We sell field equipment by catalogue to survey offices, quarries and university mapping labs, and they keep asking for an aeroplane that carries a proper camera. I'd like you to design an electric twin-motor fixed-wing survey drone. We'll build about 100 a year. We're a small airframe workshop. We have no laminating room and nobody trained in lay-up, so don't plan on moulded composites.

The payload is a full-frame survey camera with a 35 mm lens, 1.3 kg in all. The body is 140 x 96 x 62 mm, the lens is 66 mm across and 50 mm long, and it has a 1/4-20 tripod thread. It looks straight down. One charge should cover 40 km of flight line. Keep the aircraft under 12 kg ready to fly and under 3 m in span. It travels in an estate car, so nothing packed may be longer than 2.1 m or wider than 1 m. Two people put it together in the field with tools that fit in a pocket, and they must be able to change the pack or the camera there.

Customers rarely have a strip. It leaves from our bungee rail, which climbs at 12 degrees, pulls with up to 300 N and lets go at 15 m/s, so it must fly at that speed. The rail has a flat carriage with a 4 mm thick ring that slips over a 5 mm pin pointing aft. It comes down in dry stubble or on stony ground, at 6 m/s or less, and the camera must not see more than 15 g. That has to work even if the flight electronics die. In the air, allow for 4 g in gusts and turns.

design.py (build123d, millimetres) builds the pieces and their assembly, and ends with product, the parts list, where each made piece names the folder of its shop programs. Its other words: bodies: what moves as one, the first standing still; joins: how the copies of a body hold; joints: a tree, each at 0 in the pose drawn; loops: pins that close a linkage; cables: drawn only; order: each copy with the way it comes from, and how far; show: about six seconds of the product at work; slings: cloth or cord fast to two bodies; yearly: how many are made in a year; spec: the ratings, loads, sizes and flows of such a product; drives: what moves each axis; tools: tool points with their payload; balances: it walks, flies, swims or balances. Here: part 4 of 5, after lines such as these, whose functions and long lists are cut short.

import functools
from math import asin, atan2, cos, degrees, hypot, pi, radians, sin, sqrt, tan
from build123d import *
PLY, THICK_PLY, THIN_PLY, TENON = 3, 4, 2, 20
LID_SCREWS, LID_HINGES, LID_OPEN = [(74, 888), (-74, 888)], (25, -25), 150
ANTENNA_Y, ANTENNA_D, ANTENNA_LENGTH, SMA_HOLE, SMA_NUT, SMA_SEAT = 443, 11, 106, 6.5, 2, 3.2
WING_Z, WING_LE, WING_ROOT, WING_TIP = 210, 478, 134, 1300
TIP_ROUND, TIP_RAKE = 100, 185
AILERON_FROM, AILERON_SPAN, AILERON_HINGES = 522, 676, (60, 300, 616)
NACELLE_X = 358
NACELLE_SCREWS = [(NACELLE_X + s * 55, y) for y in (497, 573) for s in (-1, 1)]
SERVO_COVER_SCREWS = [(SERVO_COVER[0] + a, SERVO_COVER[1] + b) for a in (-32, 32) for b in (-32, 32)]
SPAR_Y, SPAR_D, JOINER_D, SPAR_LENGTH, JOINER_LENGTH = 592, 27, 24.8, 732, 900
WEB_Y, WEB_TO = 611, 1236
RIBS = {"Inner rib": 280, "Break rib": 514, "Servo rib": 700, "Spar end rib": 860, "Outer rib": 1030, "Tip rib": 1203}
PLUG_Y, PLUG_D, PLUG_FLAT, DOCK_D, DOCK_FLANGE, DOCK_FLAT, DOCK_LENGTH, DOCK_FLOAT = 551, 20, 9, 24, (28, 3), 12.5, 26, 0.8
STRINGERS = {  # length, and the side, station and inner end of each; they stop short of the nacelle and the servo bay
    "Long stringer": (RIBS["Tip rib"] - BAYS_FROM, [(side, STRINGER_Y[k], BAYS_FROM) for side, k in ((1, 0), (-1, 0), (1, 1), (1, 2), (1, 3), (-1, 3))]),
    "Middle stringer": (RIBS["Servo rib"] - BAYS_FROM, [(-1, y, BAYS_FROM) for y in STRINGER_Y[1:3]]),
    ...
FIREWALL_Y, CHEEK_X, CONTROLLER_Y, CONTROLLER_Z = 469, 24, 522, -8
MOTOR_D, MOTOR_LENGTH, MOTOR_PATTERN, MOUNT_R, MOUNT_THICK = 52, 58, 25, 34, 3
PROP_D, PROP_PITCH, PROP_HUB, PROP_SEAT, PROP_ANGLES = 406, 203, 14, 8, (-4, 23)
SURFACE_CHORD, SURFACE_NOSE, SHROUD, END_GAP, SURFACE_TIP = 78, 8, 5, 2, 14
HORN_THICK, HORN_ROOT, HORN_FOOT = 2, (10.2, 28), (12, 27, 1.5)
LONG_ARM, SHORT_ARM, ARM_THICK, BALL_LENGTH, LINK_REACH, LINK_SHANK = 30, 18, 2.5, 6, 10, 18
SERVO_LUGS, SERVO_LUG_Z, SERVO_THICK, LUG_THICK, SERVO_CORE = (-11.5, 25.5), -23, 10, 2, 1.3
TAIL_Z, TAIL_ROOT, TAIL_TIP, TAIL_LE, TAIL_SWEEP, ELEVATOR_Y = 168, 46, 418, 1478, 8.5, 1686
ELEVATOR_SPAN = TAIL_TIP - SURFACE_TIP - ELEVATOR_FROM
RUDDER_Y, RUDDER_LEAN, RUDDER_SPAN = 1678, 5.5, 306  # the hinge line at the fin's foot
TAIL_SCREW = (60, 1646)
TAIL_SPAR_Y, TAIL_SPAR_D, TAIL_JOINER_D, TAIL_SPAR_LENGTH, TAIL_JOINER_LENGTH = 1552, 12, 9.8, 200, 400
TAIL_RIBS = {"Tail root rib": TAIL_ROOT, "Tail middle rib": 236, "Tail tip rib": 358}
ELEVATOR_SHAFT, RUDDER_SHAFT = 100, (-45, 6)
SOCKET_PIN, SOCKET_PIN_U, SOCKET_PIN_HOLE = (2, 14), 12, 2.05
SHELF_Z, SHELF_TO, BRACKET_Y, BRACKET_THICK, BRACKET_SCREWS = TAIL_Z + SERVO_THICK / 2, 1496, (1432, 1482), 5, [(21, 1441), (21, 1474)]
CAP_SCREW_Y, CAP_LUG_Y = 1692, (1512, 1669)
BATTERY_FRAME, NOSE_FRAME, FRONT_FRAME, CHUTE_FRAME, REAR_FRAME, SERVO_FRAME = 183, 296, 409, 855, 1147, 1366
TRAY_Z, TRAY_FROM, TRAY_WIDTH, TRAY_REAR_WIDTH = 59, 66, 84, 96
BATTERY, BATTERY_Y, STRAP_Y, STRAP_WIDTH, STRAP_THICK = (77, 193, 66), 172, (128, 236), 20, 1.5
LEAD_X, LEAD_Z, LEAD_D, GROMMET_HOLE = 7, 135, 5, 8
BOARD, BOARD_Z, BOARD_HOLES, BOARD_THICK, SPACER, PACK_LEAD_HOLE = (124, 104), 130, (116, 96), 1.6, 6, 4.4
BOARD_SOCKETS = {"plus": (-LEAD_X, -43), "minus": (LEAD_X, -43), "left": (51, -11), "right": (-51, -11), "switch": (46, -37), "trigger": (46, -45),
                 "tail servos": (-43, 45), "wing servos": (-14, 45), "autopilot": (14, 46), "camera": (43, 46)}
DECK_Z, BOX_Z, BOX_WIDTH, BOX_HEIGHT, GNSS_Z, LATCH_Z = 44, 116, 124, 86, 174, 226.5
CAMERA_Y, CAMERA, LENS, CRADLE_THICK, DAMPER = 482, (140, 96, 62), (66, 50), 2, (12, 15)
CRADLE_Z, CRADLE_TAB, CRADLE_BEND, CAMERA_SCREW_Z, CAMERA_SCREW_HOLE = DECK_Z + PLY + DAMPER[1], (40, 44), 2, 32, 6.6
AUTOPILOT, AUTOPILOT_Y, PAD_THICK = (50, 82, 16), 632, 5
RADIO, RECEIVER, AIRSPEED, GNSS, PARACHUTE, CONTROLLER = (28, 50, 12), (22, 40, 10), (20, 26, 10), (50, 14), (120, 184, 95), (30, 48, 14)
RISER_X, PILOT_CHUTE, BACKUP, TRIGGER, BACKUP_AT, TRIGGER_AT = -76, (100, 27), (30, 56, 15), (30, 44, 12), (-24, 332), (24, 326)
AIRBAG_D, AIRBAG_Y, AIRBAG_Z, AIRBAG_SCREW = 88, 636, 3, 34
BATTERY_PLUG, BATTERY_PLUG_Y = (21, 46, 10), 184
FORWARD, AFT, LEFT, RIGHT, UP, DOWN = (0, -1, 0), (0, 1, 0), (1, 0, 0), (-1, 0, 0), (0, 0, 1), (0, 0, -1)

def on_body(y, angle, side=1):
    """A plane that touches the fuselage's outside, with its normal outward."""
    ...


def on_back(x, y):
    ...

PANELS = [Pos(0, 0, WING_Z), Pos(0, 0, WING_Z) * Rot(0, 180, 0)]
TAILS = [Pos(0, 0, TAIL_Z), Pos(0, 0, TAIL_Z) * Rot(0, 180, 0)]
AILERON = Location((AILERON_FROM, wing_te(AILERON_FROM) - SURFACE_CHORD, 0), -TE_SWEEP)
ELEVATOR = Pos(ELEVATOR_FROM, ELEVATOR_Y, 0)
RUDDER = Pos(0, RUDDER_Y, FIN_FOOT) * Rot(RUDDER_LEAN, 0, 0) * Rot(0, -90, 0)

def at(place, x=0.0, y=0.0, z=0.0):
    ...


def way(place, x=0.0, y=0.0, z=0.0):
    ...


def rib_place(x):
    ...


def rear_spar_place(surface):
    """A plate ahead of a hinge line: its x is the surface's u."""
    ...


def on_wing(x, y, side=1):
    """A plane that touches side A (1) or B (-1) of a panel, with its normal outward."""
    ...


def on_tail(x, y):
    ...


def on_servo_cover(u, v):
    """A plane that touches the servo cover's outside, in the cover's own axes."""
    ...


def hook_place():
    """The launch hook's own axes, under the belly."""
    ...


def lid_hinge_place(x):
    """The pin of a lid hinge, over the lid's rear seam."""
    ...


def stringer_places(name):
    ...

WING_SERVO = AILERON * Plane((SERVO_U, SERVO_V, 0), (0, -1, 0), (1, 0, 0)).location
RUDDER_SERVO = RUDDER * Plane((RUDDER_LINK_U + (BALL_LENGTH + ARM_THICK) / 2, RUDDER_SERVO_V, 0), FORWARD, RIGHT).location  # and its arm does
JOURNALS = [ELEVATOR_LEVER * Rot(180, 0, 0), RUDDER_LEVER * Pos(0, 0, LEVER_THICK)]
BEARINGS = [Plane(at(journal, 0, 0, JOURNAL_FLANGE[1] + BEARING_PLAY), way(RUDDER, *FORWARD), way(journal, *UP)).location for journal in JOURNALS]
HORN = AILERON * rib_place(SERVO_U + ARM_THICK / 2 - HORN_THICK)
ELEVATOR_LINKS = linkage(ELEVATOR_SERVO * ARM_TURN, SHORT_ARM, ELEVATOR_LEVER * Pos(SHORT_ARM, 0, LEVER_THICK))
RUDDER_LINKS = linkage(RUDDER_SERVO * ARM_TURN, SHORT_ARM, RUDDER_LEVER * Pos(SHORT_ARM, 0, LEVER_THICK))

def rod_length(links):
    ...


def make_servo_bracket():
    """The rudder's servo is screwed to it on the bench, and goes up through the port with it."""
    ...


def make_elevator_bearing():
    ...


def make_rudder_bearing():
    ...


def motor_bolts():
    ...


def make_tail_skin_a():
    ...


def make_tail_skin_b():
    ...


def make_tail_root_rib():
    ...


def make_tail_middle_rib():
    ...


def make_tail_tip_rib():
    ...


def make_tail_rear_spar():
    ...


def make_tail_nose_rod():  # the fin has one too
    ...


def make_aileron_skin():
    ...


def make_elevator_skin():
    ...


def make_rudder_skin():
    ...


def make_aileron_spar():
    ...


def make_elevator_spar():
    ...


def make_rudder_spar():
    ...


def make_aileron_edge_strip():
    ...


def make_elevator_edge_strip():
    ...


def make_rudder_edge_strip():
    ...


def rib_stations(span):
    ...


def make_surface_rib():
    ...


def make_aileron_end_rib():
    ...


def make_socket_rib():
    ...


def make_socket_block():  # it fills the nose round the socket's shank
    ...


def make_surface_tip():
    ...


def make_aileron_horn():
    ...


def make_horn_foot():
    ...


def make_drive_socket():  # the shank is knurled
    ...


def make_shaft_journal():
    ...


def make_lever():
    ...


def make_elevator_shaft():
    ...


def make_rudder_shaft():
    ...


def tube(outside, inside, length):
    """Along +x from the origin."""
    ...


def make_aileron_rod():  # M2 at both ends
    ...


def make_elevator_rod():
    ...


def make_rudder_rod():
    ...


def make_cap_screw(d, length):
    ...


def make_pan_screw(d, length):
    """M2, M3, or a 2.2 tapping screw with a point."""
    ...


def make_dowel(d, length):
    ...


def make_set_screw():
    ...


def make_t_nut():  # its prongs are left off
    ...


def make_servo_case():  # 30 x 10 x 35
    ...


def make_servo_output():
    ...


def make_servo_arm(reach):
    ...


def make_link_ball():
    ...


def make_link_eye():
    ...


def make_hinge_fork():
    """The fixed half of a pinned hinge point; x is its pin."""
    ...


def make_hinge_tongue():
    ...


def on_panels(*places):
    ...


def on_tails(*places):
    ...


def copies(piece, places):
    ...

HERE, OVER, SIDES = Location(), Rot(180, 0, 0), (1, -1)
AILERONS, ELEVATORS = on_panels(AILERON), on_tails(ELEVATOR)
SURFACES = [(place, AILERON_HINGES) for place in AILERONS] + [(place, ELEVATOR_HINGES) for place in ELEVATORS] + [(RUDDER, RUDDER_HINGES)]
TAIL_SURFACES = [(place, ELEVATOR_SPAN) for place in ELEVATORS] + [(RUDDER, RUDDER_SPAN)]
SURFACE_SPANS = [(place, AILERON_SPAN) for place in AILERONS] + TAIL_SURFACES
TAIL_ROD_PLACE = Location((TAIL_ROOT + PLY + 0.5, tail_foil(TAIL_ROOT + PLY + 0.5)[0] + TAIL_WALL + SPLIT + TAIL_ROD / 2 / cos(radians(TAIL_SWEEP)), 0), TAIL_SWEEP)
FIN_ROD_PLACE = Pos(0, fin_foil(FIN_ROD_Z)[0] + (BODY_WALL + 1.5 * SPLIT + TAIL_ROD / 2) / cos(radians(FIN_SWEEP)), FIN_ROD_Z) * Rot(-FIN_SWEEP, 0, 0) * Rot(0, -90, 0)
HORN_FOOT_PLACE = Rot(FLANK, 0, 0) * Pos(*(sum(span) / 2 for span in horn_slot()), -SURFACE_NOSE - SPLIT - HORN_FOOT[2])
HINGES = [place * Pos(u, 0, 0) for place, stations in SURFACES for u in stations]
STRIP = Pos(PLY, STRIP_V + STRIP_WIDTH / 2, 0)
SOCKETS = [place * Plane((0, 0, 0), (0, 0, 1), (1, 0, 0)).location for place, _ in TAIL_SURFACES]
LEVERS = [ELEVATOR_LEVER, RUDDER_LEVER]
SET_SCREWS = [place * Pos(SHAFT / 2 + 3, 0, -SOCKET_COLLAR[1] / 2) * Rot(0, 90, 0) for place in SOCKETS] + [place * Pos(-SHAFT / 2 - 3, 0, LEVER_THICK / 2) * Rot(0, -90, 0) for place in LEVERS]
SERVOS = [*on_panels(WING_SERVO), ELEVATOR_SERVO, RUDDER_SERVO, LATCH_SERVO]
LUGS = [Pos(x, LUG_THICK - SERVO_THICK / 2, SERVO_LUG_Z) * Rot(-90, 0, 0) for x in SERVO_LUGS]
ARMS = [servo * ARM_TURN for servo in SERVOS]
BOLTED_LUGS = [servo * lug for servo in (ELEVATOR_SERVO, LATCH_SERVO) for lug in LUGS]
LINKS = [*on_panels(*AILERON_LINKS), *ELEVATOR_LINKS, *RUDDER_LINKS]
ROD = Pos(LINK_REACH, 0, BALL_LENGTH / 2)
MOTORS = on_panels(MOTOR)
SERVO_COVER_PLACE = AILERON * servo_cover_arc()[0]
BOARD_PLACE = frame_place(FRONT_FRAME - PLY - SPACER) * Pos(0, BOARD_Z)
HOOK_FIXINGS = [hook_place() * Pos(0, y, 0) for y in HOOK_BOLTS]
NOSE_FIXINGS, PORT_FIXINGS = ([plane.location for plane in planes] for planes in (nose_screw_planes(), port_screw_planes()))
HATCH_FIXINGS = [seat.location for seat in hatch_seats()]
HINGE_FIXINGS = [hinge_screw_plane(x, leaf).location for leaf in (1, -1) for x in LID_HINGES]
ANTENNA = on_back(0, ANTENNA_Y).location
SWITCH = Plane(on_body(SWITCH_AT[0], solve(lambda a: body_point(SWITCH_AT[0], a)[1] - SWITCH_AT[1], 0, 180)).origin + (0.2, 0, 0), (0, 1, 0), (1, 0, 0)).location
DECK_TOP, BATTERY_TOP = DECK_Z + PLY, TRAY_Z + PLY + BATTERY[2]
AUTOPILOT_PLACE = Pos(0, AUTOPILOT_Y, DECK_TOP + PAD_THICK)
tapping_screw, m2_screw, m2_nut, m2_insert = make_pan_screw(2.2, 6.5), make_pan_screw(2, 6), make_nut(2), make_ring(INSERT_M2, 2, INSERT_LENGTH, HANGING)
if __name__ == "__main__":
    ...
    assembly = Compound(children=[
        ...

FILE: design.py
        *copies(tapping_screw, on_panels(*(SERVO_COVER_PLACE * on_servo_cover(*p).location for p in SERVO_COVER_SCREWS))),  # Servo cover screw

        *copies(make_tail_skin_a(), TAILS),  # Tail skin A
        *copies(make_tail_skin_b(), TAILS),  # Tail skin B
        *copies(make_tail_root_rib(), on_tails(rib_place(TAIL_RIBS["Tail root rib"]))),  # Tail root rib
        *copies(make_tail_middle_rib(), on_tails(rib_place(TAIL_RIBS["Tail middle rib"]))),  # Tail middle rib
        *copies(make_tail_tip_rib(), on_tails(rib_place(TAIL_RIBS["Tail tip rib"]))),  # Tail tip rib
        *copies(make_tail_rear_spar(), on_tails(rear_spar_place(ELEVATOR))),  # Tail rear spar
        *copies(make_tail_nose_rod(), [*on_tails(TAIL_ROD_PLACE), FIN_ROD_PLACE]),  # Tail nose rod
        *copies(tube(TAIL_SPAR_D, TAIL_JOINER_D + 0.2, TAIL_SPAR_LENGTH), on_tails(Pos(TAIL_ROOT, TAIL_SPAR_Y, 0))),  # Tail spar tube
        *copies(tapping_screw, on_tails(on_tail(*TAIL_SCREW).location)),  # Tailplane screw

        *copies(make_aileron_skin(), AILERONS),  # Aileron skin
        *copies(make_aileron_spar(), [place * STRIP for place in AILERONS]),  # Aileron spar
        *copies(make_aileron_end_rib(), [place * rib_place(u) for place in AILERONS for u in (0, AILERON_SPAN - PLY)]),  # Aileron end rib
        *copies(make_aileron_horn(), on_panels(HORN)),  # Aileron horn
        *copies(make_horn_foot(), [place * HORN_FOOT_PLACE for place in AILERONS]),  # Horn foot
        *copies(make_elevator_skin(), ELEVATORS),  # Elevator skin
        *copies(make_elevator_spar(), [place * STRIP for place in ELEVATORS]),  # Elevator spar
        *copies(make_surface_tip(), [place * Pos(ELEVATOR_SPAN, 0, 0) for place in ELEVATORS]),  # Elevator tip
        RUDDER * make_rudder_skin(),  # Rudder skin-1
        RUDDER * STRIP * make_rudder_spar(),  # Rudder spar-1
        RUDDER * Pos(RUDDER_SPAN, 0, 0) * make_surface_tip(),  # Rudder tip-1
        *copies(make_socket_rib(), [place * rib_place(u) for place, span in TAIL_SURFACES for u in (0, span - PLY)]),  # Socket rib
        *copies(make_surface_rib(), [place * rib_place(u - THIN_PLY / 2) for place, span in SURFACE_SPANS for u in rib_stations(span)]),  # Surface rib
        *copies(make_aileron_edge_strip(), [place * Pos(PLY, 0, 0) for place in AILERONS]),  # Aileron edge strip
        *copies(make_elevator_edge_strip(), [place * Pos(PLY, 0, 0) for place in ELEVATORS]),  # Elevator edge strip
        RUDDER * Pos(PLY, 0, 0) * make_rudder_edge_strip(),  # Rudder edge strip-1
        *copies(make_socket_block(), [place * rib_place(PLY) for place, _ in TAIL_SURFACES]),  # Socket block
        *copies(make_dowel(*SOCKET_PIN), [place * Pos(SOCKET_PIN_U, 1.5 - SURFACE_NOSE, 0) * Rot(-90, 0, 0) for place, _ in TAIL_SURFACES]),  # Socket pin
        *copies(make_drive_socket(), SOCKETS),  # Drive socket
        *copies(make_hinge_fork(), HINGES),  # Hinge fork
        *copies(make_hinge_tongue(), HINGES),  # Hinge tongue
        Pos(-ELEVATOR_SHAFT / 2, ELEVATOR_Y, TAIL_Z) * make_elevator_shaft(),  # Elevator shaft-1
        RUDDER * Pos(RUDDER_SHAFT[0], 0, 0) * make_rudder_shaft(),  # Rudder shaft-1
        *copies(make_lever(), LEVERS),  # Lever
        *copies(make_shaft_journal(), JOURNALS),  # Shaft journal
        BEARINGS[0] * make_elevator_bearing(),  # Elevator bearing-1
        BEARINGS[1] * make_rudder_bearing(),  # Rudder bearing-1
        *copies(make_set_screw(), SET_SCREWS),  # Set screw

        *copies(make_servo_case(), SERVOS),  # Servo case
        *copies(make_servo_output(), ARMS),  # Servo output
        *copies(make_servo_arm(LONG_ARM), ARMS[:2] + ARMS[4:]),  # Long servo arm
        *copies(make_servo_arm(SHORT_ARM), ARMS[2:4]),  # Short servo arm
        *copies(make_pan_screw(3, 6), [arm * Pos(0, 0, ARM_THICK / 2) for arm in ARMS]),  # Arm screw
        *copies(tapping_screw, [servo * lug for servo in SERVOS[:2] for lug in LUGS]),  # Wing servo screw
        *copies(make_cap_screw(2, 8), BOLTED_LUGS),  # Servo screw
        *copies(m2_nut, [lug * Pos(0, 0, -LUG_THICK - PLY) * OVER for lug in BOLTED_LUGS]),  # Servo nut
        HERE * make_servo_bracket(),  # Servo bracket-1
        *copies(tapping_screw, [RUDDER_SERVO * lug for lug in LUGS]),  # Rudder servo screw
        *copies(make_pan_screw(3, 8), [Pos(*p, SHELF_Z - PLY) * OVER for p in BRACKET_SCREWS]),  # Bracket screw
        *copies(make_t_nut(), [Pos(*p, SHELF_Z + PLY) for p in BRACKET_SCREWS]),  # Bracket nut
        *copies(make_link_ball(), LINKS),  # Link ball
        *copies(make_link_eye(), LINKS),  # Link eye
        *copies(make_cap_screw(2, 10), [link * Pos(0, 0, BALL_LENGTH) for link in LINKS]),  # Link screw
        *copies(m2_nut, [link * Pos(0, 0, -HORN_THICK) * OVER for link in LINKS[1:4:2]]),  # Horn nut
        *copies(m2_nut, [link * Pos(LINK_SHANK, 0, BALL_LENGTH / 2) * Rot(0, 90, 0) * Rot(0, 0, 30) for link in LINKS]),  # Rod lock nut
        *copies(make_aileron_rod(), [link * ROD for link in LINKS[0:4:2]]),  # Aileron rod
        ELEVATOR_LINKS[0] * ROD * make_elevator_rod(),  # Elevator rod-1
        RUDDER_LINKS[0] * ROD * make_rudder_rod(),  # Rudder rod-1
        ELEVATOR_LINKS[0] * ROD * Pos(12, 0, 0) * tube(4, 2.05, rod_length(ELEVATOR_LINKS) - 24),  # Elevator rod sleeve-1
        RUDDER_LINKS[0] * ROD * Pos(12, 0, 0) * tube(4, 2.05, rod_length(RUDDER_LINKS) - 24),  # Rudder rod sleeve-1
    ])


# ---------------------------------------------------------------- the product
WHITE, ORANGE, BLUE, BLACK = "white paint", "#f5400a paint", "#1f2fc8 anodised", "black plastic"


def listed(vector):
    return [round(c, 3) for c in vector]


def made(material, finish, *names, **words):
    return {name: {"folder": name.lower().replace(" ", "_"), "material": material, "finish": finish, **words} for name in names}


def standard(size, *names, **words):
    return {name: {"bought": size, **words} for name in names}


def bought(what, material, finish, grams, **words):
    return {"bought": what, "material": material, "finish": finish, "grams": grams, **words}


def thread(male, d, pitch, start, end):
    return {"male": male, "d": d, "pitch": pitch, "from": listed(start), "to": listed(end)}


def named(name, count=1, group=0):
    """The copies of a piece, or those of one group when there are count to each."""
    return [f"{name}-{group * count + k + 1}" for k in range(count)]


def each(names, group=0):
    return [f"{name}-{group + 1}" for name in names]


def joined(how, these, those):
    return [[a, b, how] for a in these for b in those]


def put(names, direction=None, travel=40):
    step = {"put": [names] if isinstance(names, str) else names}
    return step if direction is None else {**step, "from": listed(direction), "travel": travel}


def led(names, *moves):
    return {**put(names), "path": [listed(move) for move in moves]}


def driven_home(names, places, travel=12):
    """Screws, each along its own axis."""
    return [put(name, way(place, 0, 0, 1), travel) for name, place in zip(names, places)]


def group(name, *steps):
    return {"group": name, "steps": list(steps)}


MOTOR_UNIT = "brushless outrunner motor 52 x 58, 320 rpm/V, 24 V 900 W, with M8 propeller shaft"
SERVO_UNIT = "wing servo 30 x 10 x 35, metal gears, 6 V 1.5 A, 0.8 N m"
FRAMES = ["Battery frame", "Nose frame", "Front frame", "Main frame", "Wing beam", "Chute frame", "Rear frame", "Servo frame", "Fin spar", "Fin post", "Fin rib", "Servo shelf"]
DECKS = ["Battery tray", "Battery stop", "Camera deck", "Avionics deck", "Receiver shelf", "Chute box floor", "Chute box side"]
KEELS, SEAM_STRIPS = ["Camera keel", "Avionics keel"], ["Nose keel strip", "Chute keel strip", "Boom keel strip", "Nose back strip", "Boom back strip"]
DOCK_UNIT = "blind-mating docking socket 24 mm, insert floats 0.8 mm, 2 x 60 A and 4 signal contacts"
HALVES, MOTOR_PARTS = each(["Fuselage left", "Fuselage right"]), ["Motor stator", "Motor winding", "Motor can", "Motor bell"]
WING_FAIRINGS, TAIL_FAIRINGS = each(["Wing fairing left", "Wing fairing right"]), each(["Tail fairing left", "Tail fairing right"])
ARM_NAMES = ["Long servo arm-1", "Long servo arm-2", "Short servo arm-1", "Short servo arm-2", "Long servo arm-3"]
ROD_NAMES = [["Aileron rod-1"], ["Aileron rod-2"], each(["Elevator rod", "Elevator rod sleeve"]), each(["Rudder rod", "Rudder rod sleeve"])]
CONTROLS = ["left aileron", "right aileron", "elevator", "rudder"]

PIECES = {
    **made("ABS", WHITE, "Fuselage left", "Fuselage right", "Nose cap", "Main hatch", "Parachute lid", "Rudder skin"),
    **made("ABS", ORANGE, "Wing skin A", "Wing skin B", "Tail skin A", "Tail skin B", "Aileron skin", "Elevator skin", "Servo cover"),
    **made("PA12", WHITE, "Tail cap", "Port cover", "Pitot pylon", "Wing fairing left", "Wing fairing right", "Tail fairing left", "Tail fairing right"),
    **made("PA12", ORANGE, "Nacelle cover"),
    **made("PA12", ORANGE, "Elevator tip", folder="surface_tip"),
    **made("PA12", WHITE, "Rudder tip", folder="surface_tip"),
    **made("PA12", "#d8d6cc plastic", "Nose collar", "Cap lug", "Hatch rim", "Lid rim", "Lid catch", "Hook block", "Antenna pad", "Port ring", "Skid", "Nacelle rim", "Servo cradle"),
    **made("PA12", "#d8d6cc plastic", *SEAM_STRIPS, "Airbag ring", "Hatch bow", "Lid bracket", "Servo bracket", "Socket block", "Elevator bearing", "Rudder bearing"),
    **made("plywood", "plywood", *FRAMES, *DECKS, *KEELS, *RIBS, *TAIL_RIBS, "Root rib", "Main web", "Wing rear spar", "Tail rear spar", "Joiner stop", "Nacelle cheek", "Controller tray", "Socket rib", "Surface rib"),
    **made("plywood", ORANGE, "Aileron end rib"),
    **made("plywood", "black paint", "Firewall"),
    **made("spruce", "spruce", "Aileron spar", "Elevator spar", "Rudder spar", "Aileron edge strip", "Elevator edge strip", "Rudder edge strip", "Wing edge strip", "Wing nose rod", "Tail nose rod", *STRINGERS),
    **made("phenolic laminate", "#b8a030 plastic", "Aileron horn", "Horn foot"),
    **made("foam", "dark grey plastic", "Autopilot pad", "Plug pad"),
    **made("aluminium 6061-T6", WHITE, "Eye tab"),
    **made("aluminium 6061-T6", "black anodised", "Motor mount"),
    **made("aluminium 6061-T6", "aluminium", "Elevator shaft", "Rudder shaft", "Lever", "Launch hook"),
    **made("aluminium 5052-H32", "aluminium", "Camera cradle"),
    **made("aluminium 7075-T6", "aluminium", "Root stud", "Drive socket", "Shaft journal"),
    **made("aluminium 6061-T6", BLUE, "Propeller nut"),
    **made("stainless steel 304", "stainless steel", "Aileron rod", "Elevator rod", "Rudder rod"),
    **made("FR4", "green plastic", "Power board"),

    **standard("ISO7045 M2x6", "Hatch screw"),
    **standard("ISO10642 M2x6", "Nose screw", finish=WHITE),
    **standard("TAPPING 2.2x9.5", "Hinge screw"),
    **standard("ISO2338 5x24", "Hook pin"),
    **standard("ISO2338 2x14", "Socket pin"),
    **standard("INSERT M2x4", "Nose insert", "Hatch insert"),
    **standard("TAPPING 2.2x6.5", "Cap screw", "Port screw", "Catch screw", "Tailplane screw", "Wing servo screw", "Rudder servo screw"),
    **standard("TAPPING 2.2x6.5", "Nacelle screw", "Servo cover screw", finish="blackened steel"),
    **standard("ISO10642 M3x8", "Tab screw", "Motor screw"),
    **standard("ISO7045 M3x6", "Cradle screw", "Arm screw"),
    **standard("ISO7045 M3x8", "Deck screw", "Airbag screw", "Bracket screw"),
    **standard("ISO10642 M3x25", "Hook screw"),
    **standard("ISO7045 M3x12", "Board screw"),
    **standard("ISO4762 M3x8", "Mount screw", finish="blackened steel"),
    **standard("ISO4762 M2x8", "Servo screw"),
    **standard("ISO4762 M2x10", "Link screw"),
    **standard("ISO4026 M3x3", "Set screw"),
    **standard("ISO4032 M2", "Servo nut", "Horn nut", "Rod lock nut"),
    **standard("ISO4032 M3", "Hook nut"),
    **{name: bought("pronged T-nut M3, flange 9.5", "steel", "zinc steel", 0.6, threads=[thread(False, 3, 0.5, (0, 0, -2.8), (0, 0, 0.8))]) for name in ("Board nut", "Mount nut", "Bracket nut")},
    **standard("INSERT M3x4", "Tab insert"),
    **standard("DIN315 M6", "Wing nut"),
    **standard("ISO7089 M6", "Wing washer"),
    **standard("ISO7089 M8", "Propeller washer"),
    "Board spacer": bought("nylon spacer 6 x 3.2 x 6", "PA6", "white plastic", 0.15),
    "Camera screw": bought("camera thumb screw 1/4-20 x 7", "steel", "steel", 8, threads=[thread(True, 6.35, 1.27, (0, 0, 0), (0, 0, -CRADLE_THICK - 5))]),

    "Spar tube": bought("carbon tube 27 x 25, 732 long", "carbon fibre", BLACK, 93),
    "Joiner sleeve": bought("carbon tube 27 x 25, 268 long", "carbon fibre", BLACK, 34),
    "Wing joiner": bought("carbon tube 25 x 21, 900 long, ground to slide", "carbon fibre", BLACK, 191),
    "Tail spar tube": bought("carbon tube 12 x 10, 200 long", "carbon fibre", BLACK, 11),
    "Tail joiner": bought("carbon tube 10 x 8, 400 long, ground to slide", "carbon fibre", BLACK, 16),
    "Locating pin": bought("carbon rod 8, 32 long", "carbon fibre", BLACK, 2.5),
    "Elevator rod sleeve": bought("carbon tube 4 x 2, 228 long", "carbon fibre", BLACK, 3),
    "Rudder rod sleeve": bought("carbon tube 4 x 2, 172 long", "carbon fibre", BLACK, 2),

    "Motor stator": bought(MOTOR_UNIT, "steel", "black paint", 105, threads=[thread(False, 3, 0.5, (*p, 0), (*p, 6.5)) for p in motor_bolts()]),
    "Motor winding": bought(MOTOR_UNIT, "copper", "copper", 60),
    "Motor bearing": bought(MOTOR_UNIT, "steel", "steel", 4),
    "Motor can": bought(MOTOR_UNIT, "steel", "black paint", 80),
    "Motor bell": bought(MOTOR_UNIT, "aluminium", BLUE, 50, threads=[thread(True, PROP_SEAT, 1.25, (0, 0, MOTOR_LENGTH + 10), (0, 0, MOTOR_LENGTH + 28))]),
    "Propeller": bought("propeller 16 x 8, glass-filled nylon, bore 8", "PA6-GF30", "#7d786c plastic", 52),
    "Motor controller": bought("brushless motor controller 6S, 26 V 60 A, with a current limit that is set to 33 A", "aluminium", "black paint", 58),
    "Servo case": bought(SERVO_UNIT, "aluminium", "black paint", 25),
    "Servo output": bought(SERVO_UNIT, "steel", "steel", 2, threads=[thread(False, 3, 0.5, (0, 0, 0), (0, 0, -6))]),
    "Long servo arm": bought("servo arm 25T, 30 mm", "aluminium", "aluminium", 2, threads=[thread(False, 2, 0.4, (LONG_ARM, 0, ARM_THICK / 2), (LONG_ARM, 0, -ARM_THICK / 2))]),
    "Short servo arm": bought("servo arm 25T, 18 mm", "aluminium", "aluminium", 1.3, threads=[thread(False, 2, 0.4, (SHORT_ARM, 0, ARM_THICK / 2), (SHORT_ARM, 0, -ARM_THICK / 2))]),
    "Link ball": bought("ball link M2", "brass", "brass", 0.6),
    "Link eye": bought("ball link M2", "PA6", BLACK, 0.4, threads=[thread(False, 2, 0.4, (LINK_SHANK, 0, BALL_LENGTH / 2), (LINK_REACH - 2, 0, BALL_LENGTH / 2))]),
    "Hinge fork": bought("pinned hinge point 4 x 34", "PA6", "white plastic", 0.3),
    "Hinge tongue": bought("pinned hinge point 4 x 34", "PA6", "white plastic", 0.2),
    "Lid hinge fixed leaf": bought("spring hinge 12 x 32, opening", "stainless steel", WHITE, 1.6),
    "Lid hinge sprung leaf": bought("spring hinge 12 x 32, opening", "stainless steel", WHITE, 1.4),

    "Battery": bought("lithium polymer pack 6S 22.2 V 16 Ah 15C, with protection board and thermistor", "PVC", "#2a4a8a plastic", 1990),
    "Battery socket": bought("anti-spark connector XT90-S female, 90 A", "PA6", "yellow plastic", 9),
    "Battery plug": bought("connector XT90 male, 90 A", "PA6", "yellow plastic", 7),
    "Lead grommet": bought("gripping grommet for a 5 mm lead, 8 mm hole", "rubber", "black rubber", 0.4),
    "Battery strap": bought("hook-and-loop strap 20 x 350", "fabric", "black fabric", 6),
    "Autopilot": bought("autopilot with inertial sensors, barometer and two separate servo rails, 5 V 2 W", "ABS", BLACK, 40),
    "Telemetry radio": bought("telemetry radio 900 MHz, 5 V 1 W", "aluminium", "aluminium", 24),
    "Control receiver": bought("remote control receiver 2.4 GHz, 5 V 0.5 W", "ABS", BLACK, 11),
    "Airspeed sensor": bought("differential pressure sensor, 5 V 0.05 W", "ABS", BLACK, 5),
    "Satellite receiver": bought("GNSS receiver with compass, 5 V 0.5 W", "ABS", BLACK, 32),
    "Camera": bought("survey camera 42 MP with 35 mm lens, 8 V 5 W", "aluminium", "black paint", 1240,
                     threads=[thread(False, 6.35, 1.27, *((0, CAMERA[1] / 2 - depth, CAMERA_SCREW_Z - CRADLE_THICK) for depth in (0, 7)))]),
    "Camera window": bought("optical glass disc 58 x 1.5", "glass", "clear", 10),
    "Damper": bought("rubber bobbin mount 12 x 15, M3 both ends", "rubber", "black rubber", 3, threads=[thread(False, 3, 0.5, (0, 0, a), (0, 0, b)) for a, b in ((0, 6), (DAMPER[1], DAMPER[1] - 6))]),
    "Parachute": bought("parachute 4.5 m2 with riser and four harness legs of 8 x 1 tape, 1 kN, without clips, to be sewn through the eye tabs, packed", "fabric", "red fabric", 380),
    "Pilot chute": bought("pilot chute with a 25 N ejector spring, 160 long when free, and its bridle", "fabric", "red fabric", 45),
    "Lid stay": bought("shock cord 5 mm, 130 between its knots", "rubber", "black fabric", 3),
    "Airbag": bought("vented landing airbag 450 x 300 x 250 in a canister with hinged cover and blower, 7.4 V 60 W", "ABS", WHITE, 210,
                     threads=[thread(False, 3, 0.5, (x, 0, DECK_Z - AIRBAG_Z), (x, 0, DECK_Z - AIRBAG_Z - 7)) for x in (AIRBAG_SCREW, -AIRBAG_SCREW)]),
    "Recovery trigger": bought("parachute trigger with its own sensors, 6 V servo output, 10 A blower output and motor cut contact, 7.4 V 0.3 W", "ABS", BLACK, 20),
    "Backup battery": bought("lithium polymer pack 2S 7.4 V 0.85 Ah 25C, with protection board and thermistor", "PVC", "#2a4a8a plastic", 50),
    "Wing plug": bought("docking plug 20 mm, 2 x 60 A and 4 signal contacts", "PA6", BLACK, 9),
    "Wing socket": bought(DOCK_UNIT, "PA6", BLACK, 4),
    "Socket insert": bought(DOCK_UNIT, "PA6", BLACK, 10),
    "Antenna socket": bought("SMA bulkhead jack", "brass", "brass", 3, threads=[thread(True, 6.35, 0.706, (0, 0, -SMA_SEAT), (0, 0, 8))]),
    "Antenna nut": bought("SMA panel nut 1/4-36", "brass", "brass", 0.4, threads=[thread(False, 6.35, 0.706, (0, 0, 0), (0, 0, SMA_NUT))]),
    "Antenna": bought("rod antenna 900 MHz, SMA", "ABS", BLACK, 12, threads=[thread(False, 6.35, 0.706, (0, 0, 0), (0, 0, 8))]),
    "Pitot tube": bought("pitot tube 4 mm, bent", "aluminium", "aluminium", 4),
    "Arming switch": bought("miniature snap-in rocker switch, 3 A", "PA6", "#2a1512 plastic", 2),
}


def hinge_halves(half, surface):
    first = sum(len(stations) for _, stations in SURFACES[:surface])
    return [f"Hinge {half}-{first + k + 1}" for k in range(len(SURFACES[surface][1]))]


def surface_pieces(k):
    """Skin, spar, end ribs and fittings of a control surface."""
    if k < 2:
        return each(["Aileron skin"], k), each(["Aileron spar"], k), named("Aileron end rib", 2, k), each(["Horn foot", "Aileron horn"], k)
    kind, side = ("Elevator", k - 2) if k < 4 else ("Rudder", 0)
    return each([f"{kind} skin"], side), each([f"{kind} spar"], side), named("Socket rib", 2, k - 2), each(["Drive socket"], k - 2) + each([f"{kind} tip"], side)


def surface_inside(k):
    """Edge strip and middle ribs of a control surface, and the block and pin at its socket."""
    counts = [len(rib_stations(span)) for _, span in SURFACE_SPANS]
    strip = each([("Aileron", "Elevator", "Rudder")[k // 2] + " edge strip"], k % 2)
    return strip, named("Surface rib", sum(counts))[sum(counts[:k]):sum(counts[:k + 1])], each(["Socket block", "Socket pin"], k - 2) if k >= 2 else []


def surface_body(k):
    return sum(surface_pieces(k) + surface_inside(k), hinge_halves("tongue", k))


def link_end(k):
    return each(["Link ball", "Link screw"], k)


def arm_body(k):
    return [ARM_NAMES[k], *each(["Servo output", "Arm screw"], k)]


BODIES = {
    "airframe": ["Fuselage right-1"],
    **{f"{side} propeller": each(["Motor bell", "Motor can", "Propeller", "Propeller washer", "Propeller nut"], k) for k, side in enumerate(("left", "right"))},
    **{CONTROLS[k]: surface_body(k) + link_end(2 * k + 1) + each(["Horn nut"], k) for k in (0, 1)},
    "elevator": surface_body(2) + surface_body(3) + link_end(5) + ["Elevator shaft-1", "Lever-1", "Shaft journal-1", "Set screw-1", "Set screw-2", "Set screw-4"],
    "rudder": surface_body(4) + link_end(7) + ["Rudder shaft-1", "Lever-2", "Shaft journal-2", "Set screw-3", "Set screw-5"],
    **{f"{name} servo arm": arm_body(k) + link_end(2 * k) for k, name in enumerate(CONTROLS)},
    **{f"{name} pushrod": ROD_NAMES[k] + named("Link eye", 2, k) + named("Rod lock nut", 2, k) for k, name in enumerate(CONTROLS)},
    "latch": arm_body(4),
    "lid": ["Parachute lid-1", "Lid catch-1", "Lid bracket-1", *named("Catch screw", 2), *named("Lid hinge sprung leaf", 2), *named("Hinge screw", 2, 1)],
}


def hinge(name, on, place, axis, **words):
    return {"name": name, "type": "hinge", "on": on, "moves": name, "at": listed(place.position), "axis": [round(c, 6) for c in way(place, *axis)], **words}


THROWS = (20, 20, 25, 25)
BALLS = [link * Pos(0, 0, BALL_LENGTH / 2) for link in LINKS]
JOINTS = [
    *(hinge(f"{side} propeller", "airframe", motor, UP) for side, motor in zip(("left", "right"), MOTORS)),
    *(hinge(name, "airframe", place, LEFT, range=[-throw, throw]) for name, place, throw in zip(CONTROLS, (*AILERONS, ELEVATORS[0], RUDDER), THROWS)),
    *(hinge(f"{name} servo arm", "airframe", arm, UP) for name, arm in zip(CONTROLS, ARMS)),
    *(hinge(f"{name} pushrod", f"{name} servo arm", ball, UP) for name, ball in zip(CONTROLS, BALLS[::2])),  # ball links that work in one plane
    hinge("latch", "airframe", ARMS[4], UP, range=[0, 90]),
    # The latch holds the lid shut; the springs of the hinges and the pilot chute lift it, and the airflow lays it back against its stays
    hinge("lid", "airframe", lid_hinge_place(LID_HINGES[0]), RIGHT, range=[0, LID_OPEN], after={"latch": 90}, holds_by="load"),
]


def panel_stringers(k):
    """Copy, length, side and place of each stringer of a panel."""
    return [(copy, length, run[0], place) for name, (length, runs) in STRINGERS.items() for copy, run, place in zip(named(name, len(runs), k), runs, stringer_places(name))]


def wing_joins(k):
    skins, (web, rear, spar, root, wall, tray) = each(["Wing skin A", "Wing skin B"], k), ([name] for name in each(["Main web", "Wing rear spar", "Spar tube", "Root rib", "Firewall", "Controller tray"], k))
    ribs, cheeks = each(RIBS, k), named("Nacelle cheek", 2, k)
    pairs = [
        (skins[:1], skins[1:] + each(["Nacelle rim"], k)), (skins[1:], each(["Servo cradle"], k)), (skins, ribs + web + rear + root + wall),
        (web, ribs + root + cheeks), (rear, ribs[1:] + hinge_halves("fork", k)), (spar, ribs[:4] + root + cheeks + each(["Joiner stop"], k)),
        (root, each(["Locating pin", "Root stud", "Wing plug"], k)), (cheeks, wall + tray), (tray, each(["Motor controller"], k)),
        (each(["Wing nose rod"], k), skins + ribs[:-1] + cheeks), (each(["Wing edge strip"], k), skins), (web, named("Long stringer", len(STRINGERS["Long stringer"][1]), k)[:2]),
    ]
    for copy, length, side, place in panel_stringers(k):
        pairs.append(([copy], [skins[side < 0], *(rib for rib, x in zip(ribs, RIBS.values()) if 0 < x - place.position.X < length + 1)]))
    return [join for pair in pairs for join in joined("glue", *pair)]


def tail_joins(k):
    skins, ribs, rear = each(["Tail skin A", "Tail skin B"], k), each(TAIL_RIBS, k), each(["Tail rear spar"], k)
    pairs = [(skins[:1], skins[1:]), (skins, ribs + rear + each(["Tail nose rod"], k)), (rear, ribs[1:] + hinge_halves("fork", 2 + k)), (each(["Tail spar tube"], k), ribs[:2])]
    return [join for pair in pairs for join in joined("glue", *pair)]


def surface_joins(k):
    (skin, spar, ribs, fittings), (strip, middle, seat) = surface_pieces(k), surface_inside(k)
    seats = [(skin, fittings), (spar + fittings[:1], fittings[1:])] if k < 2 else [(ribs[:1] + seat, fittings[:1]), (ribs[1:], fittings[1:]), (seat[:1], skin + ribs[:1]), (seat, spar)]
    return [join for pair in [(skin, spar + ribs + strip + middle), (spar, ribs + middle + hinge_halves("tongue", k)), *seats] for join in joined("glue", *pair)]


# Wood is bonded with epoxy, the ABS skins with methacrylate adhesive, and the window with silicone, so that it can be cut out.
# Controllers, avionics and foam pads are on double-sided tape and peel off
FUSELAGE_BONDS = [
    (HALVES[:1], HALVES[1:]),
    (HALVES, each(FRAMES + SEAM_STRIPS + ["Airbag ring", "Nose collar", "Hatch rim", "Lid rim", "Cap lug", "Hook block", "Antenna pad", "Port ring", "Skid", "Pitot pylon"]) + ["Tail nose rod-3"]),
    *(([half], [WING_FAIRINGS[k], TAIL_FAIRINGS[k], f"Lid hinge fixed leaf-{k + 1}", *each(KEELS, k)]) for k, half in enumerate(HALVES)),
    *(([fairing], ["Joiner sleeve-1", f"Wing socket-{k + 1}"]) for k, fairing in enumerate(WING_FAIRINGS)),
    (["Battery tray-1"], each(["Battery frame", "Nose frame", "Front frame", "Recovery trigger", "Backup battery"]) + named("Battery stop", 2)),
    (named("Camera keel", 2), each(["Front frame", "Main frame", "Camera deck"])),
    (named("Avionics keel", 2), each(["Main frame", "Chute frame", "Avionics deck"])),
    (["Camera deck-1"], each(["Front frame", "Main frame"])),
    (["Avionics deck-1"], each(["Main frame", "Chute frame", "Autopilot pad", "Telemetry radio", "Control receiver", "Airspeed sensor"])),
    (["Receiver shelf-1"], each(["Chute frame", "Satellite receiver"])),
    (each(["Chute frame", "Rear frame"]), ["Chute box floor-1", *named("Chute box side", 2)]),
    (["Chute box floor-1"], named("Chute box side", 2)),
    *(([frame], named("Servo nut", 2, k)) for k, frame in enumerate(each(["Servo shelf", "Chute frame"]))),
    (["Servo shelf-1"], ["Servo frame-1"]),
    (["Joiner sleeve-1"], each(["Main frame", "Wing beam"])),
    (["Fin rib-1"], each(["Fin spar", "Fin post"])),
    (["Fin post-1"], hinge_halves("fork", 4) + each(["Cap lug", "Elevator bearing", "Rudder bearing"])),
    (["Tail joiner-1"], TAIL_FAIRINGS),
    (["Hook block-1"], named("Hook nut", 2)),
    (["Parachute lid-1"], named("Lid hinge sprung leaf", 2) + ["Lid bracket-1"]),
    *((each([a]), each([b])) for a, b in (("Autopilot pad", "Autopilot"), ("Skid", "Camera window"), ("Pitot pylon", "Pitot tube"), ("Battery", "Plug pad"), ("Launch hook", "Hook pin"), ("Main hatch", "Hatch bow"),
                                          ("Plug pad", "Battery socket"), ("Elevator rod", "Elevator rod sleeve"), ("Rudder rod", "Rudder rod sleeve"))),
]
JOINS = [
    *(join for pair in FUSELAGE_BONDS for join in joined("glue", *pair)),
    *wing_joins(0), *wing_joins(1), *tail_joins(0), *tail_joins(1), *(join for k in range(len(SURFACES)) for join in surface_joins(k)),
    # The knurled inserts are set hot, and the T-nuts are knocked in
    *(join for k, fairing in enumerate(WING_FAIRINGS) for join in joined("press", named("Tab insert", 4, k), [fairing])),
    *joined("press", named("Nose insert", 2), ["Nose collar-1"]), *joined("press", named("Hatch insert", 4)[1:], ["Hatch rim-1"]), ["Hatch insert-1", "Hatch bow-1", "press"],
    *(join for k in (0, 1) for join in joined("press", named("Mount nut", 4, k), each(["Firewall"], k))), *joined("press", named("Board nut", 4), ["Front frame-1"]),
    *joined("press", named("Bracket nut", 2), ["Servo shelf-1"]),
    *(join for k in (0, 1) for join in joined("tie", each(["Lid stay"], k), ["Lid bracket-1", f"Chute box side-{k + 1}"])),
    ["Battery plug-1", "Battery socket-1", "press"],  # held by its sprung contacts, and pulled by hand
    *joined("tie", named("Battery strap", 2), ["Battery-1", "Battery tray-1"]),
    ["Arming switch-1", "Fuselage left-1", "snap"],
    ["Parachute-1", "Chute box floor-1", "rests"], ["Pilot chute-1", "Parachute-1", "rests"],
]


# ---------------------------------------------------------------- order of assembly
def arm_steps(k):
    return [put(ARM_NAMES[k], way(ARMS[k], *UP), 10), put(f"Arm screw-{k + 1}", way(ARMS[k], *UP), 10)]


def servo_group(k, name):
    return group(name, put(each(["Servo case", "Servo output"], k)), *arm_steps(k))


def pushrod_group(k):
    along, (near, far) = way(LINKS[2 * k], *LEFT), (each(["Link eye", "Link ball"], 2 * k + end) for end in (0, 1))
    sleeves = [put(name, along, 260) for name in ROD_NAMES[k][1:]]
    nuts = [put(name, along * end, 14) for name, end in zip(named("Rod lock nut", 2, k), (-1, 1))]
    return group(f"{CONTROLS[k]} pushrod", put(ROD_NAMES[k][0]), *sleeves, *nuts, put(near, -along, 12), put(far, along, 12))


def surface_group(k, name):
    place, (skin, spar, ribs, fittings), (strip, middle, seat) = SURFACES[k][0], surface_pieces(k), surface_inside(k)
    out, aft = way(place, *LEFT), way(place, *AFT)
    root = [put(ribs[:1], -out, 8)] + ([put(seat[0], -aft, 10), put(fittings[0], -out, 22), put(seat[1], -aft, 18)] if seat else [])
    frame = group(f"{name} frame", put(spar), put(middle, aft, 10), put(strip, aft, 10), *root)
    pins = [put(list(pair), -aft, 30) for pair in zip(hinge_halves("fork", k), hinge_halves("tongue", k))]
    ends = [put(fittings[-1], out, 8)] if seat else [put(fitting, way(place, *DOWN), 20) for fitting in fittings]
    return [frame, group(name, put(skin), put(f"@{name} frame", -out, SURFACE_SPANS[k][1] + 10), put(ribs[1:], out, 8), *ends, *pins)]


def wing_steps(k):
    side, panel = ("left", "right")[k], PANELS[k]
    out, side_a, along = way(panel, *LEFT), way(panel, *UP), way(AILERONS[k], *LEFT)

    def one(*names):
        return each(names, k)

    cheeks = named("Nacelle cheek", 2, k)
    return [
        group(f"{side} root", put(one("Root rib")), put(one("Locating pin", "Root stud"), out, 64), put(one("Wing plug"), -out, 20)),
        group(f"{side} nacelle box", put(one("Controller tray")), put(cheeks[0], out, 8), put(cheeks[1], -out, 8), put(one("Firewall"), FORWARD, 10), put(named("Mount nut", 4, k), AFT, 8)),
        group(f"{side} spar", put(one("Spar tube")), put(one("Joiner stop"), -out, 330)),
        group(f"{side} wing frame", put(one("Main web")), put(one(*RIBS), side_a, 45), put(one("Wing rear spar"), AFT, 100), put(f"@{side} nacelle box", FORWARD, 140),
              put(one("Wing nose rod"), -out, WING_TIP - TIP_ROUND), *(put(copy, way(panel * place, *UP), 15) for copy, _, _, place in panel_stringers(k)),
              put(f"@{side} root", -out, 30), put(f"@{side} spar", -out, SPAR_LENGTH + 60)),
        group(f"{side} skin A", put(one("Wing skin A")), put(one("Nacelle rim"), -side_a, 55)),
        group(f"{side} motor", put(one(*MOTOR_PARTS) + named("Motor bearing", 2, k)), put(one("Motor mount"), AFT, 8), put(named("Motor screw", 4, k), AFT, 12)),
        *surface_group(k, f"{side} aileron"), servo_group(k, f"{side} aileron servo"), pushrod_group(k),
        group(f"{side} wing", put(one("Wing skin B")), put(one("Servo cradle", "Wing edge strip"), side_a, 55), put(f"@{side} wing frame", side_a, 110), put(f"@{side} skin A", side_a, 60),
              put(f"@{side} aileron", way(AILERONS[k], *AFT), 110), put(f"@{side} aileron servo", -side_a, 40), put(named("Wing servo screw", 2, k), -side_a, 40),
              put(one("Servo cover"), -side_a, 30), put(named("Servo cover screw", 4, k), -side_a, 12),
              put(f"@{side} aileron pushrod", along, 20), put(named("Link screw", 2, k), along, 14), put(one("Horn nut"), -along, 6),
              put(one("Motor controller"), side_a, 70), put(one("Nacelle cover"), side_a, 50), *driven_home(named("Nacelle screw", 4, k), [panel * on_wing(*p).location for p in NACELLE_SCREWS]),
              put(f"@{side} motor", FORWARD, 60), put(named("Mount screw", 4, k), FORWARD, 70)),
    ]


def tail_steps(k):
    side, out, side_a = ("left", "right")[k], way(TAILS[k], *LEFT), way(TAILS[k], *UP)
    ribs = each(TAIL_RIBS, k)
    return [
        group(f"{side} tail frame", put(each(["Tail rear spar"], k)), put(ribs[1:], FORWARD, 12), put(each(["Tail spar tube"], k), -out, 30), put(ribs[0], -out, 10)),
        *surface_group(2 + k, f"{side} elevator"),
        group(f"{side} tailplane", put(each(["Tail skin B"], k)), put(each(["Tail nose rod"], k), side_a, 20), put(f"@{side} tail frame", side_a, 40), put(each(["Tail skin A"], k), side_a, 30), put(f"@{side} elevator", AFT, 30)),
    ]


def fairing_group(k):
    out = (LEFT, RIGHT)[k]
    return group(("left fairing", "right fairing")[k], put(WING_FAIRINGS[k]), put(named("Tab insert", 4, k), out, 12), put(named("Eye tab", 2, k), out, 10),
                 put(named("Tab screw", 4, k), out, 12), put(each(["Wing socket", "Socket insert"], k), out, 30))


FIN_UP, FIN_AFT = way(RUDDER, *LEFT), way(RUDDER, *AFT)
ORDER = [
    group("camera mount", put("Camera deck-1"), put(named("Damper", 4), UP, 10), put(named("Deck screw", 4), DOWN, 12), put("Camera cradle-1", UP, 10), put(named("Cradle screw", 4), UP, 10),
          put(named("Camera keel", 2), DOWN, 10)),
    group("avionics deck", put("Avionics deck-1"), put(named("Avionics keel", 2), DOWN, 10)),
    group("front frame", put("Front frame-1"), put(named("Board nut", 4), AFT, 8)),
    servo_group(4, "latch servo"), pushrod_group(2), pushrod_group(3),
    group("chute frame", put("Chute frame-1"), put("@latch servo", AFT, 20), put(named("Servo screw", 2, 1), AFT, 14), put(named("Servo nut", 2, 1), FORWARD, 8),
          put("Receiver shelf-1", FORWARD, 10), put("Satellite receiver-1", UP, 20), put("Chute box floor-1", AFT, 10), put(named("Chute box side", 2), AFT, 10), put("Rear frame-1", AFT, 10)),
    group("skeleton", put("Main frame-1"), put("@camera mount", FORWARD, 10), put("@front frame", FORWARD, 10), put("Battery tray-1", FORWARD, 10), put("Nose frame-1", FORWARD, 240),
          put(named("Lead grommet", 2), FORWARD, 10), put("Battery frame-1", DOWN, 10), put(named("Battery stop", 2), UP, 10),
          put("@avionics deck", AFT, 10), put("Joiner sleeve-1", AFT, 20), put("Wing beam-1", AFT, 10), put("@chute frame", AFT, 80), put("Airbag ring-1", DOWN, 20)),
    group("servo frame", put("Servo frame-1"), put("Servo shelf-1", AFT, 10), put(named("Servo nut", 2) + named("Bracket nut", 2), UP, 8)),
    group("fin post", put("Fin post-1"), put("Elevator bearing-1", FIN_AFT, 10), led("Cap lug-1", FIN_UP * 11, (0, -40, 0))),
    group("fin frame", put("Fin spar-1"), put("Fin rib-1", FIN_AFT, 10), put("@fin post", FIN_AFT, 10)),
    group("rudder servo", put("Servo bracket-1"), put(each(["Servo case", "Servo output"], 3), RIGHT, 20), put(named("Rudder servo screw", 2), RIGHT, 14)),
    group("hook block", put("Hook block-1"), put(named("Hook nut", 2), UP, 8)),
    group("hook", put("Launch hook-1"), put("Hook pin-1", way(hook_place(), *AFT), 14)),
    group("nose collar", put("Nose collar-1"), *driven_home(named("Nose insert", 2), NOSE_FIXINGS)),
    group("hatch rim", put("Hatch rim-1"), *driven_home(named("Hatch insert", 4)[1:], HATCH_FIXINGS[1:])),
    group("hatch bow", put("Hatch bow-1"), *driven_home(["Hatch insert-1"], HATCH_FIXINGS)),
    group("main hatch", put("Main hatch-1"), put("@hatch bow", DOWN, 30), *driven_home(["Hatch screw-1"], HATCH_FIXINGS)),
    group("lid", put("Parachute lid-1"), put("Lid bracket-1", DOWN, 30)),
    group("antenna pad", put("Antenna pad-1"), put("Antenna socket-1", way(ANTENNA, *DOWN), 20)),
    group("pack", put("Battery-1"), put("Plug pad-1", UP, 10), put("Battery socket-1", UP, 10)),
    group("pitot", put("Pitot pylon-1"), put("Pitot tube-1", AFT, 160)),
    group("skid", put("Skid-1"), put("Camera window-1", DOWN, 14)),
    fairing_group(0), fairing_group(1), *surface_group(4, "rudder"), *tail_steps(0), *tail_steps(1), *wing_steps(0), *wing_steps(1),
    group("rudder and lever", put("@rudder"), put("Rudder shaft-1", -FIN_UP, 30), *(put(name, -FIN_UP, 20) for name in ("Rudder bearing-1", "Shaft journal-2", "Lever-2")),
          *driven_home(["Set screw-3", "Set screw-5"], SET_SCREWS[2::2])),

    put("Fuselage right-1"),
    put(["@skeleton", "@nose collar", "@hatch rim", "Lid rim-1"], LEFT, 300), put("@hook block", LEFT, 60), put("Port ring-1", LEFT, 80),
    put("@servo frame", LEFT, 110), put("@fin frame", LEFT, 60), put(each(SEAM_STRIPS) + ["Tail nose rod-3"], LEFT, 140),

    led("@elevator pushrod", (3, 0, 0), (0, 300, 0)), led("Short servo arm-1", (-3, 0, 0), (0, 0, -30), (60, 0, 0)), put("Link screw-5", LEFT, 14), put("@antenna pad", LEFT, 40),
    put("Fuselage left-1", LEFT, 150),
    put("@left fairing", LEFT, 50), put("@right fairing", RIGHT, 50), put(TAIL_FAIRINGS[0], LEFT, 30), put(TAIL_FAIRINGS[1], RIGHT, 30), put("Tail joiner-1", LEFT, 290),
    put("@skid", DOWN, 20), put("@hook", DOWN, 20), *driven_home(named("Hook screw", 2), [place * OVER for place in HOOK_FIXINGS], 30),
    put("@pitot", UP, 40), *driven_home(each(["Antenna nut", "Antenna", "Arming switch"]), [ANTENNA, ANTENNA, SWITCH], 20),

    # The tail servos go in through the port, the way that they are changed
    led(each(["Servo case", "Servo output"], 2), (-4, 0, 0), (0, 0, -34), (12, 12, 0), (0, 0, -70)), put(named("Servo screw", 2), DOWN, 100), put("Arm screw-3", LEFT, 50),
    led("@rudder servo", (-14, 0, 0), (0, 0, -130)), put(named("Bracket screw", 2), DOWN, 90), put("Short servo arm-2", -FIN_UP, 90), put("Arm screw-4", -FIN_UP, 90),
    put("@rudder pushrod", way(RUDDER_LINKS[0], *LEFT), 250), put("Link screw-7", -FIN_UP, 90),
    put("Port cover-1", DOWN, 20), *driven_home(named("Port screw", 2), PORT_FIXINGS),

    led("Shaft journal-1", (7, 0, 0), (0, 30, 0)), put("Lever-1", AFT, 30), put("Link screw-6", LEFT, 14), put("Elevator shaft-1", LEFT, 110), put("Set screw-4", UP, 8),
    put("@left tailplane", LEFT, 180), put("@right tailplane", RIGHT, 180),
    *driven_home([*named("Tailplane screw", 2), *named("Set screw", 2)], on_tails(on_tail(*TAIL_SCREW).location) + SET_SCREWS),
    put("@rudder and lever", FIN_AFT, 40), put("Link screw-8", FIN_UP, 14),
    put("Tail cap-1", FIN_AFT, 120), *driven_home(["Cap screw-1"], [on_body(CAP_SCREW_Y, 180).location]),

    # The power board lies down flat to pass over the nose frame's bar
    *(put(name, FORWARD, 260) for name in named("Board spacer", 4)),
    {**led("Power board-1", (0, 0, -25), (0, -300, 0)), "turn": {"at": listed(at(BOARD_PLACE, 0, BOARD[1] / 2, BOARD_THICK)), "axis": RIGHT, "angle": 90}}, put(named("Board screw", 4), FORWARD, 260),
    led(each(["Recovery trigger", "Backup battery"]), (0, 0, 30), (0, -300, 0)),
    put("Airbag-1", DOWN, 50), put(named("Airbag screw", 2), UP, 230),
    *(led(name, (0, 0, 40), (0, 40, 0), (0, 0, 190)) for name in each(["Autopilot pad", "Autopilot"])), put(each(["Telemetry radio", "Control receiver", "Airspeed sensor"]), UP, 230),
    led("Camera-1", (0, 0, 95), (0, 42, 0), (0, 0, 160)), led("Camera screw-1", (0, 12, 0), (0, 0, 180)),
    put("Wing joiner-1", LEFT, 600), put("@left wing", LEFT, 340), put("@right wing", RIGHT, 340),
    *(led(name, (-side * 20, 0, 0), (-side * 20, -30, 0), (0, 0, 80)) for k, side in enumerate(SIDES) for name in each(["Wing washer", "Wing nut"], k)),
    led("@pack", (0, 0, 25), (0, -220, 0)), {"put": named("Battery strap", 2), "in_place": "wound"}, led("Battery plug-1", (0, 12, 0), (0, 0, 12), (0, -120, 0)),
    put("Nose cap-1", FORWARD, 230), *driven_home(named("Nose screw", 2), NOSE_FIXINGS),
    # The parachute's four harness legs, which aren't drawn, are sewn through the eye tabs for good
    put("Parachute-1", UP, 150), put("Pilot chute-1", UP, 50), led("Lid catch-1", (0, 12, 0), (0, 0, 50)), put("@lid", UP, 50), *driven_home(named("Catch screw", 2), [on_back(*p).location for p in LID_SCREWS]),
    *(put(each(["Lid hinge fixed leaf", "Lid hinge sprung leaf"], k), UP, 20) for k in (0, 1)), *driven_home(named("Hinge screw", 4), HINGE_FIXINGS, 14),
    {"put": named("Lid stay", 2), "in_place": "tied"},
    put("@main hatch", UP, 40), *driven_home(named("Hatch screw", 4)[1:], HATCH_FIXINGS[1:]),
    put(named("Propeller", 2), FORWARD, 40), put(named("Propeller washer", 2), FORWARD, 20), put(named("Propeller nut", 2), FORWARD, 20),
]


# ---------------------------------------------------------------- cables
def cable(d, colour, leaving, points, arriving, place=HERE):
    points = [at(place, *p) for p in points]
    headings = [way(place, *leaving), *((b - p).normalized() + (p - a).normalized() for a, p, b in zip(points, points[1:], points[2:])), way(place, *arriving)]
    return {"d": d, "finish": f"{colour} rubber", "through": [["airframe", listed(p), listed(h.normalized())] for p, h in zip(points, headings)]}


def servo_lead(spread, *path):
    """Minus, plus and signal side by side."""
    cores = [cable(SERVO_CORE, colour, *path) for colour in ("brown", "red", "orange")]
    for side, core in zip((-1, 0, 1), cores):
        for point in core["through"]:
            heading = Vector(point[2])
            point[1] = listed(Vector(point[1]) + (Vector(spread) - heading * heading.dot(Vector(spread))).normalized() * side * SERVO_CORE)
    return cores


def on_board(socket, along=0.0):
    return tuple(at(BOARD_PLACE, BOARD_SOCKETS[socket][0] + along, BOARD_SOCKETS[socket][1], BOARD_THICK))


def port(x, y):
    """A socket of the autopilot."""
    return tuple(at(AUTOPILOT_PLACE, x, y, AUTOPILOT[2] / 2))


def wing_cables(k):
    panel, side, plug = PANELS[k], SIDES[k], WING_ROOT + 14
    front, back = (CONTROLLER_Y + s * CONTROLLER[1] / 2 for s in (-1, 1))
    socket, servo = side * (WING_ROOT - 0.2 - DOCK_LENGTH), tuple(at(WING_SERVO, 15, 0, -40))
    # Plus is the inner pin of each XT60, and lies towards side A in the docking plug
    feeds = [cable(3.5, colour, FORWARD, [on_board(("left", "right")[k], -side * 3.6 * s), (side * (54 - 3 * s), 374 - s, 121), (side * 71, 361 - 3 * s, 126), (side * (87 + 2 * s), 378, 134), (side * (89 + 2 * s), 410, 146),
                                          (side * 82, 500, 190 + side * 3 * s), (side * 87, 541, WING_Z + side * 4 * s), (socket, PLUG_Y - 3, WING_Z + side * 4 * s)], (side, 0, 0)) for s, colour in ((1, "red"), (-1, "black"))]
    return feeds + [
        cable(3, "grey", (side, 0, 0), [port(side * 24, -32), (side * 70, 597, 68), (side * 90, 586, 115), (side * 86, 568, 170), (side * 88, 557, 202), (socket, PLUG_Y + 5, WING_Z)], (side, 0, 0)),
        *(cable(3.5, colour, LEFT, [(plug, PLUG_Y - 3, 4 * s), (281, 556 + 2 * s, 4 * s), (NACELLE_X - CHEEK_X, 560 + 2.5 * s, 4), (NACELLE_X - 3 + 4 * s, back, 0)], (0.5, -1, 0), panel) for s, colour in ((1, "red"), (-1, "black"))),
        cable(2, "white", LEFT, [(plug, PLUG_Y + 5, 3), (281, 562, 0), (NACELLE_X - CHEEK_X, 566, 5), (NACELLE_X, 562, 3), (NACELLE_X + 8, back, 0)], FORWARD, panel),
        *(cable(3, "black", (0, -1, 0.6), [(NACELLE_X + 7 * s, front, 0), (NACELLE_X + 5.5 * s, 484, 16), (NACELLE_X + 4.5 * s, FIREWALL_Y + 4, 26.5), (NACELLE_X + 4.5 * s, FIREWALL_Y - MOUNT_THICK, 30)], (0, -1, 0.3), panel) for s in (-1, 0, 1)),
        *servo_lead(way(panel, -1, 1, 0), LEFT, [(plug, PLUG_Y + 5, -3), (281, 548, 0), (NACELLE_X - CHEEK_X, 550, 8.5), (NACELLE_X + CHEEK_X, 552, 7), (515, 556, 0), (570, 566, 6), (588, 581, 14), (597, 592, 15.6),
                                 (605, 603, 12), (611, WEB_Y + 1.5, 6), (640, 642, 0), (701, 657, 0), servo], tuple(way(AILERON, *LEFT)), panel),
    ]


def on_trigger(x, y):
    """A socket of the recovery trigger, in halves of its width and length."""
    return TRIGGER_AT[0] + x * TRIGGER[0] / 2, TRIGGER_AT[1] + y * TRIGGER[1] / 2, TRAY_Z + PLY + TRIGGER[2] / 2


PLUG_LEADS_Z = BATTERY_TOP + PAD_THICK + BATTERY_PLUG[2] / 2

# Pack, 22.2 V (25.2 full), 70 A peak, with its own protection board: anti-spark plug (the hard disconnect), 10 AWG pair gripped by grommets, power board.
# Drive rail, 2 x 33 A peak, through the board's shunt: to each wing a pair of power FETs, a 50 A fuse, XT60, 14 AWG pair, 60 A docking plug, controller and three phase leads.
#   The controllers limit the current to 33 A, 830 W on a full pack; the rail also bears the 2 x 42 A that the motors would take without the limit.
#   The motors have no encoder or brake: the controllers sense back-EMF and brake electrically. Throttle comes down each wing's signal lead.
# The arming switch and the recovery trigger's contact lie in series in the FETs' gate line: when either opens, or a lead breaks, both wings are dead, whatever the autopilot does.
# Wing servo rail and tail servo rail, each 6 V 5 A from a converter of its own, to the autopilot's two banks of servo sockets: each feeds two servos, 3 A with both stalled.
#   A three-core lead runs to each servo, whose potentiometer is inside it; those of the tail servos have a plug over the service port.
# Logic rail, 5 V 3 A, with the current and voltage signals, to the autopilot; it feeds radio, control receiver, satellite receiver and airspeed sensor.
# Camera rail, 8 V 1 A; shutter and exposure mark on a lead from the autopilot. Each of the four converters has a 3 A fuse.
# Recovery rail, 7.4 V 10 A, from the backup battery to the recovery trigger, which alone feeds the latch servo (6 V 1.5 A) and the airbag's blower (8 A).
#   On the autopilot's command, or when its heartbeat stops or the aircraft falls, the trigger cuts the motors, opens the latch and fills the airbag.
# The white 4 mm line is the pitot's hose; static pressure is that of the bay. The yellow one is the parachute's aramid riser, made fast round the wing's joiner sleeve;
#   the short white one is the bridle by which the pilot chute draws the canopy out.
# Other leads of several cores are drawn as one cable, without their plugs and the lacing that ties them to the frames
CABLES = [
    *(cable(LEAD_D, colour, (0, 1, 0.5), [(x, 96, BATTERY_TOP), (x, STRAP_Y[0], BATTERY_TOP + 7), (x, BATTERY_PLUG_Y - BATTERY_PLUG[1] / 2, PLUG_LEADS_Z)], AFT) for x, colour in ((-5.5, "red"), (5.5, "black"))),
    *(cable(LEAD_D, colour, AFT, [(s * 5.5, BATTERY_PLUG_Y + BATTERY_PLUG[1] / 2, PLUG_LEADS_Z), (s * LEAD_X, 262, LEAD_Z), (s * LEAD_X, NOSE_FRAME - 1.5, LEAD_Z),
                                  (s * LEAD_X, NOSE_FRAME + 16, LEAD_Z - 1.5), (s * LEAD_X, 350, 108), (s * LEAD_X, 380, 89), on_board(pole)], AFT)
      for s, pole, colour in ((-1, "plus", "red"), (1, "minus", "black"))),
    *wing_cables(0), *wing_cables(1),
    cable(3, "grey", FORWARD, [on_board("autopilot"), (4, 368, 180), (-44, 346, 182), (-70, 368, 182), (-72, 410, 176), (-77, 470, 120), (-80, 530, 90), (-78, 577, 76), (-56, 605, 62), port(-24, -23)], LEFT),
    cable(3, "red", FORWARD, [on_board("tail servos"), (-47, 378, 175), (-62, 366, 172), (-76, 380, 168), (-77, 410, 160), (-81, 470, 110), (-86, 530, 80), (-84, 577, 70), (-58, 613, 58), port(-24, -14)], LEFT),
    cable(3, "red", FORWARD, [on_board("wing servos"), (-22, 372, 176), (-52, 354, 174), (-79, 374, 174), (-82, 410, 170), (-86, 470, 118), (-91, 530, 88), (-88, 577, 78), (-58, 636, 63), port(-24, 14)], LEFT),
    cable(3, "red", FORWARD, [on_board("camera"), (47, 378, 175), (62, 366, 172), (76, 380, 168), (78, 410, 158), (90, 445, 118), (85, 466, 102), (CAMERA[0] / 2, CAMERA_Y - 10, 100)], RIGHT),
    cable(2, "black", LEFT, [port(24, -23), (60, 604, 62), (84, 577, 78), (90, 530, 98), (CAMERA[0] / 2, CAMERA_Y + 10, 100)], RIGHT),
    cable(3, "white", RIGHT, [tuple(at(SWITCH, 0, 0, -12)), (93, 518, 152), (96, 470, 122), (86, 410, 100), (80, 378, 95), (64, 366, 93), (49, 378, 93), on_board("switch")], AFT),
    cable(3, "white", FORWARD, [on_board("trigger"), (43, 378, 82), (35, 362, 71), on_trigger(0.5, 1)], FORWARD),
    *(cable(2, colour, LEFT, [(BACKUP_AT[0] + BACKUP[0] / 2, *on_trigger(-1, y)[1:]), on_trigger(-1, y)], LEFT) for y, colour in ((-0.6, "red"), (-0.4, "black"))),
    cable(2, "grey", LEFT, [on_trigger(1, 0.7), (62, 352, 70), (73, 385, 76), (75, 410, 78), (82, 500, 72), (79, 577, 70), (62, 613, 62), port(24, -14)], RIGHT),
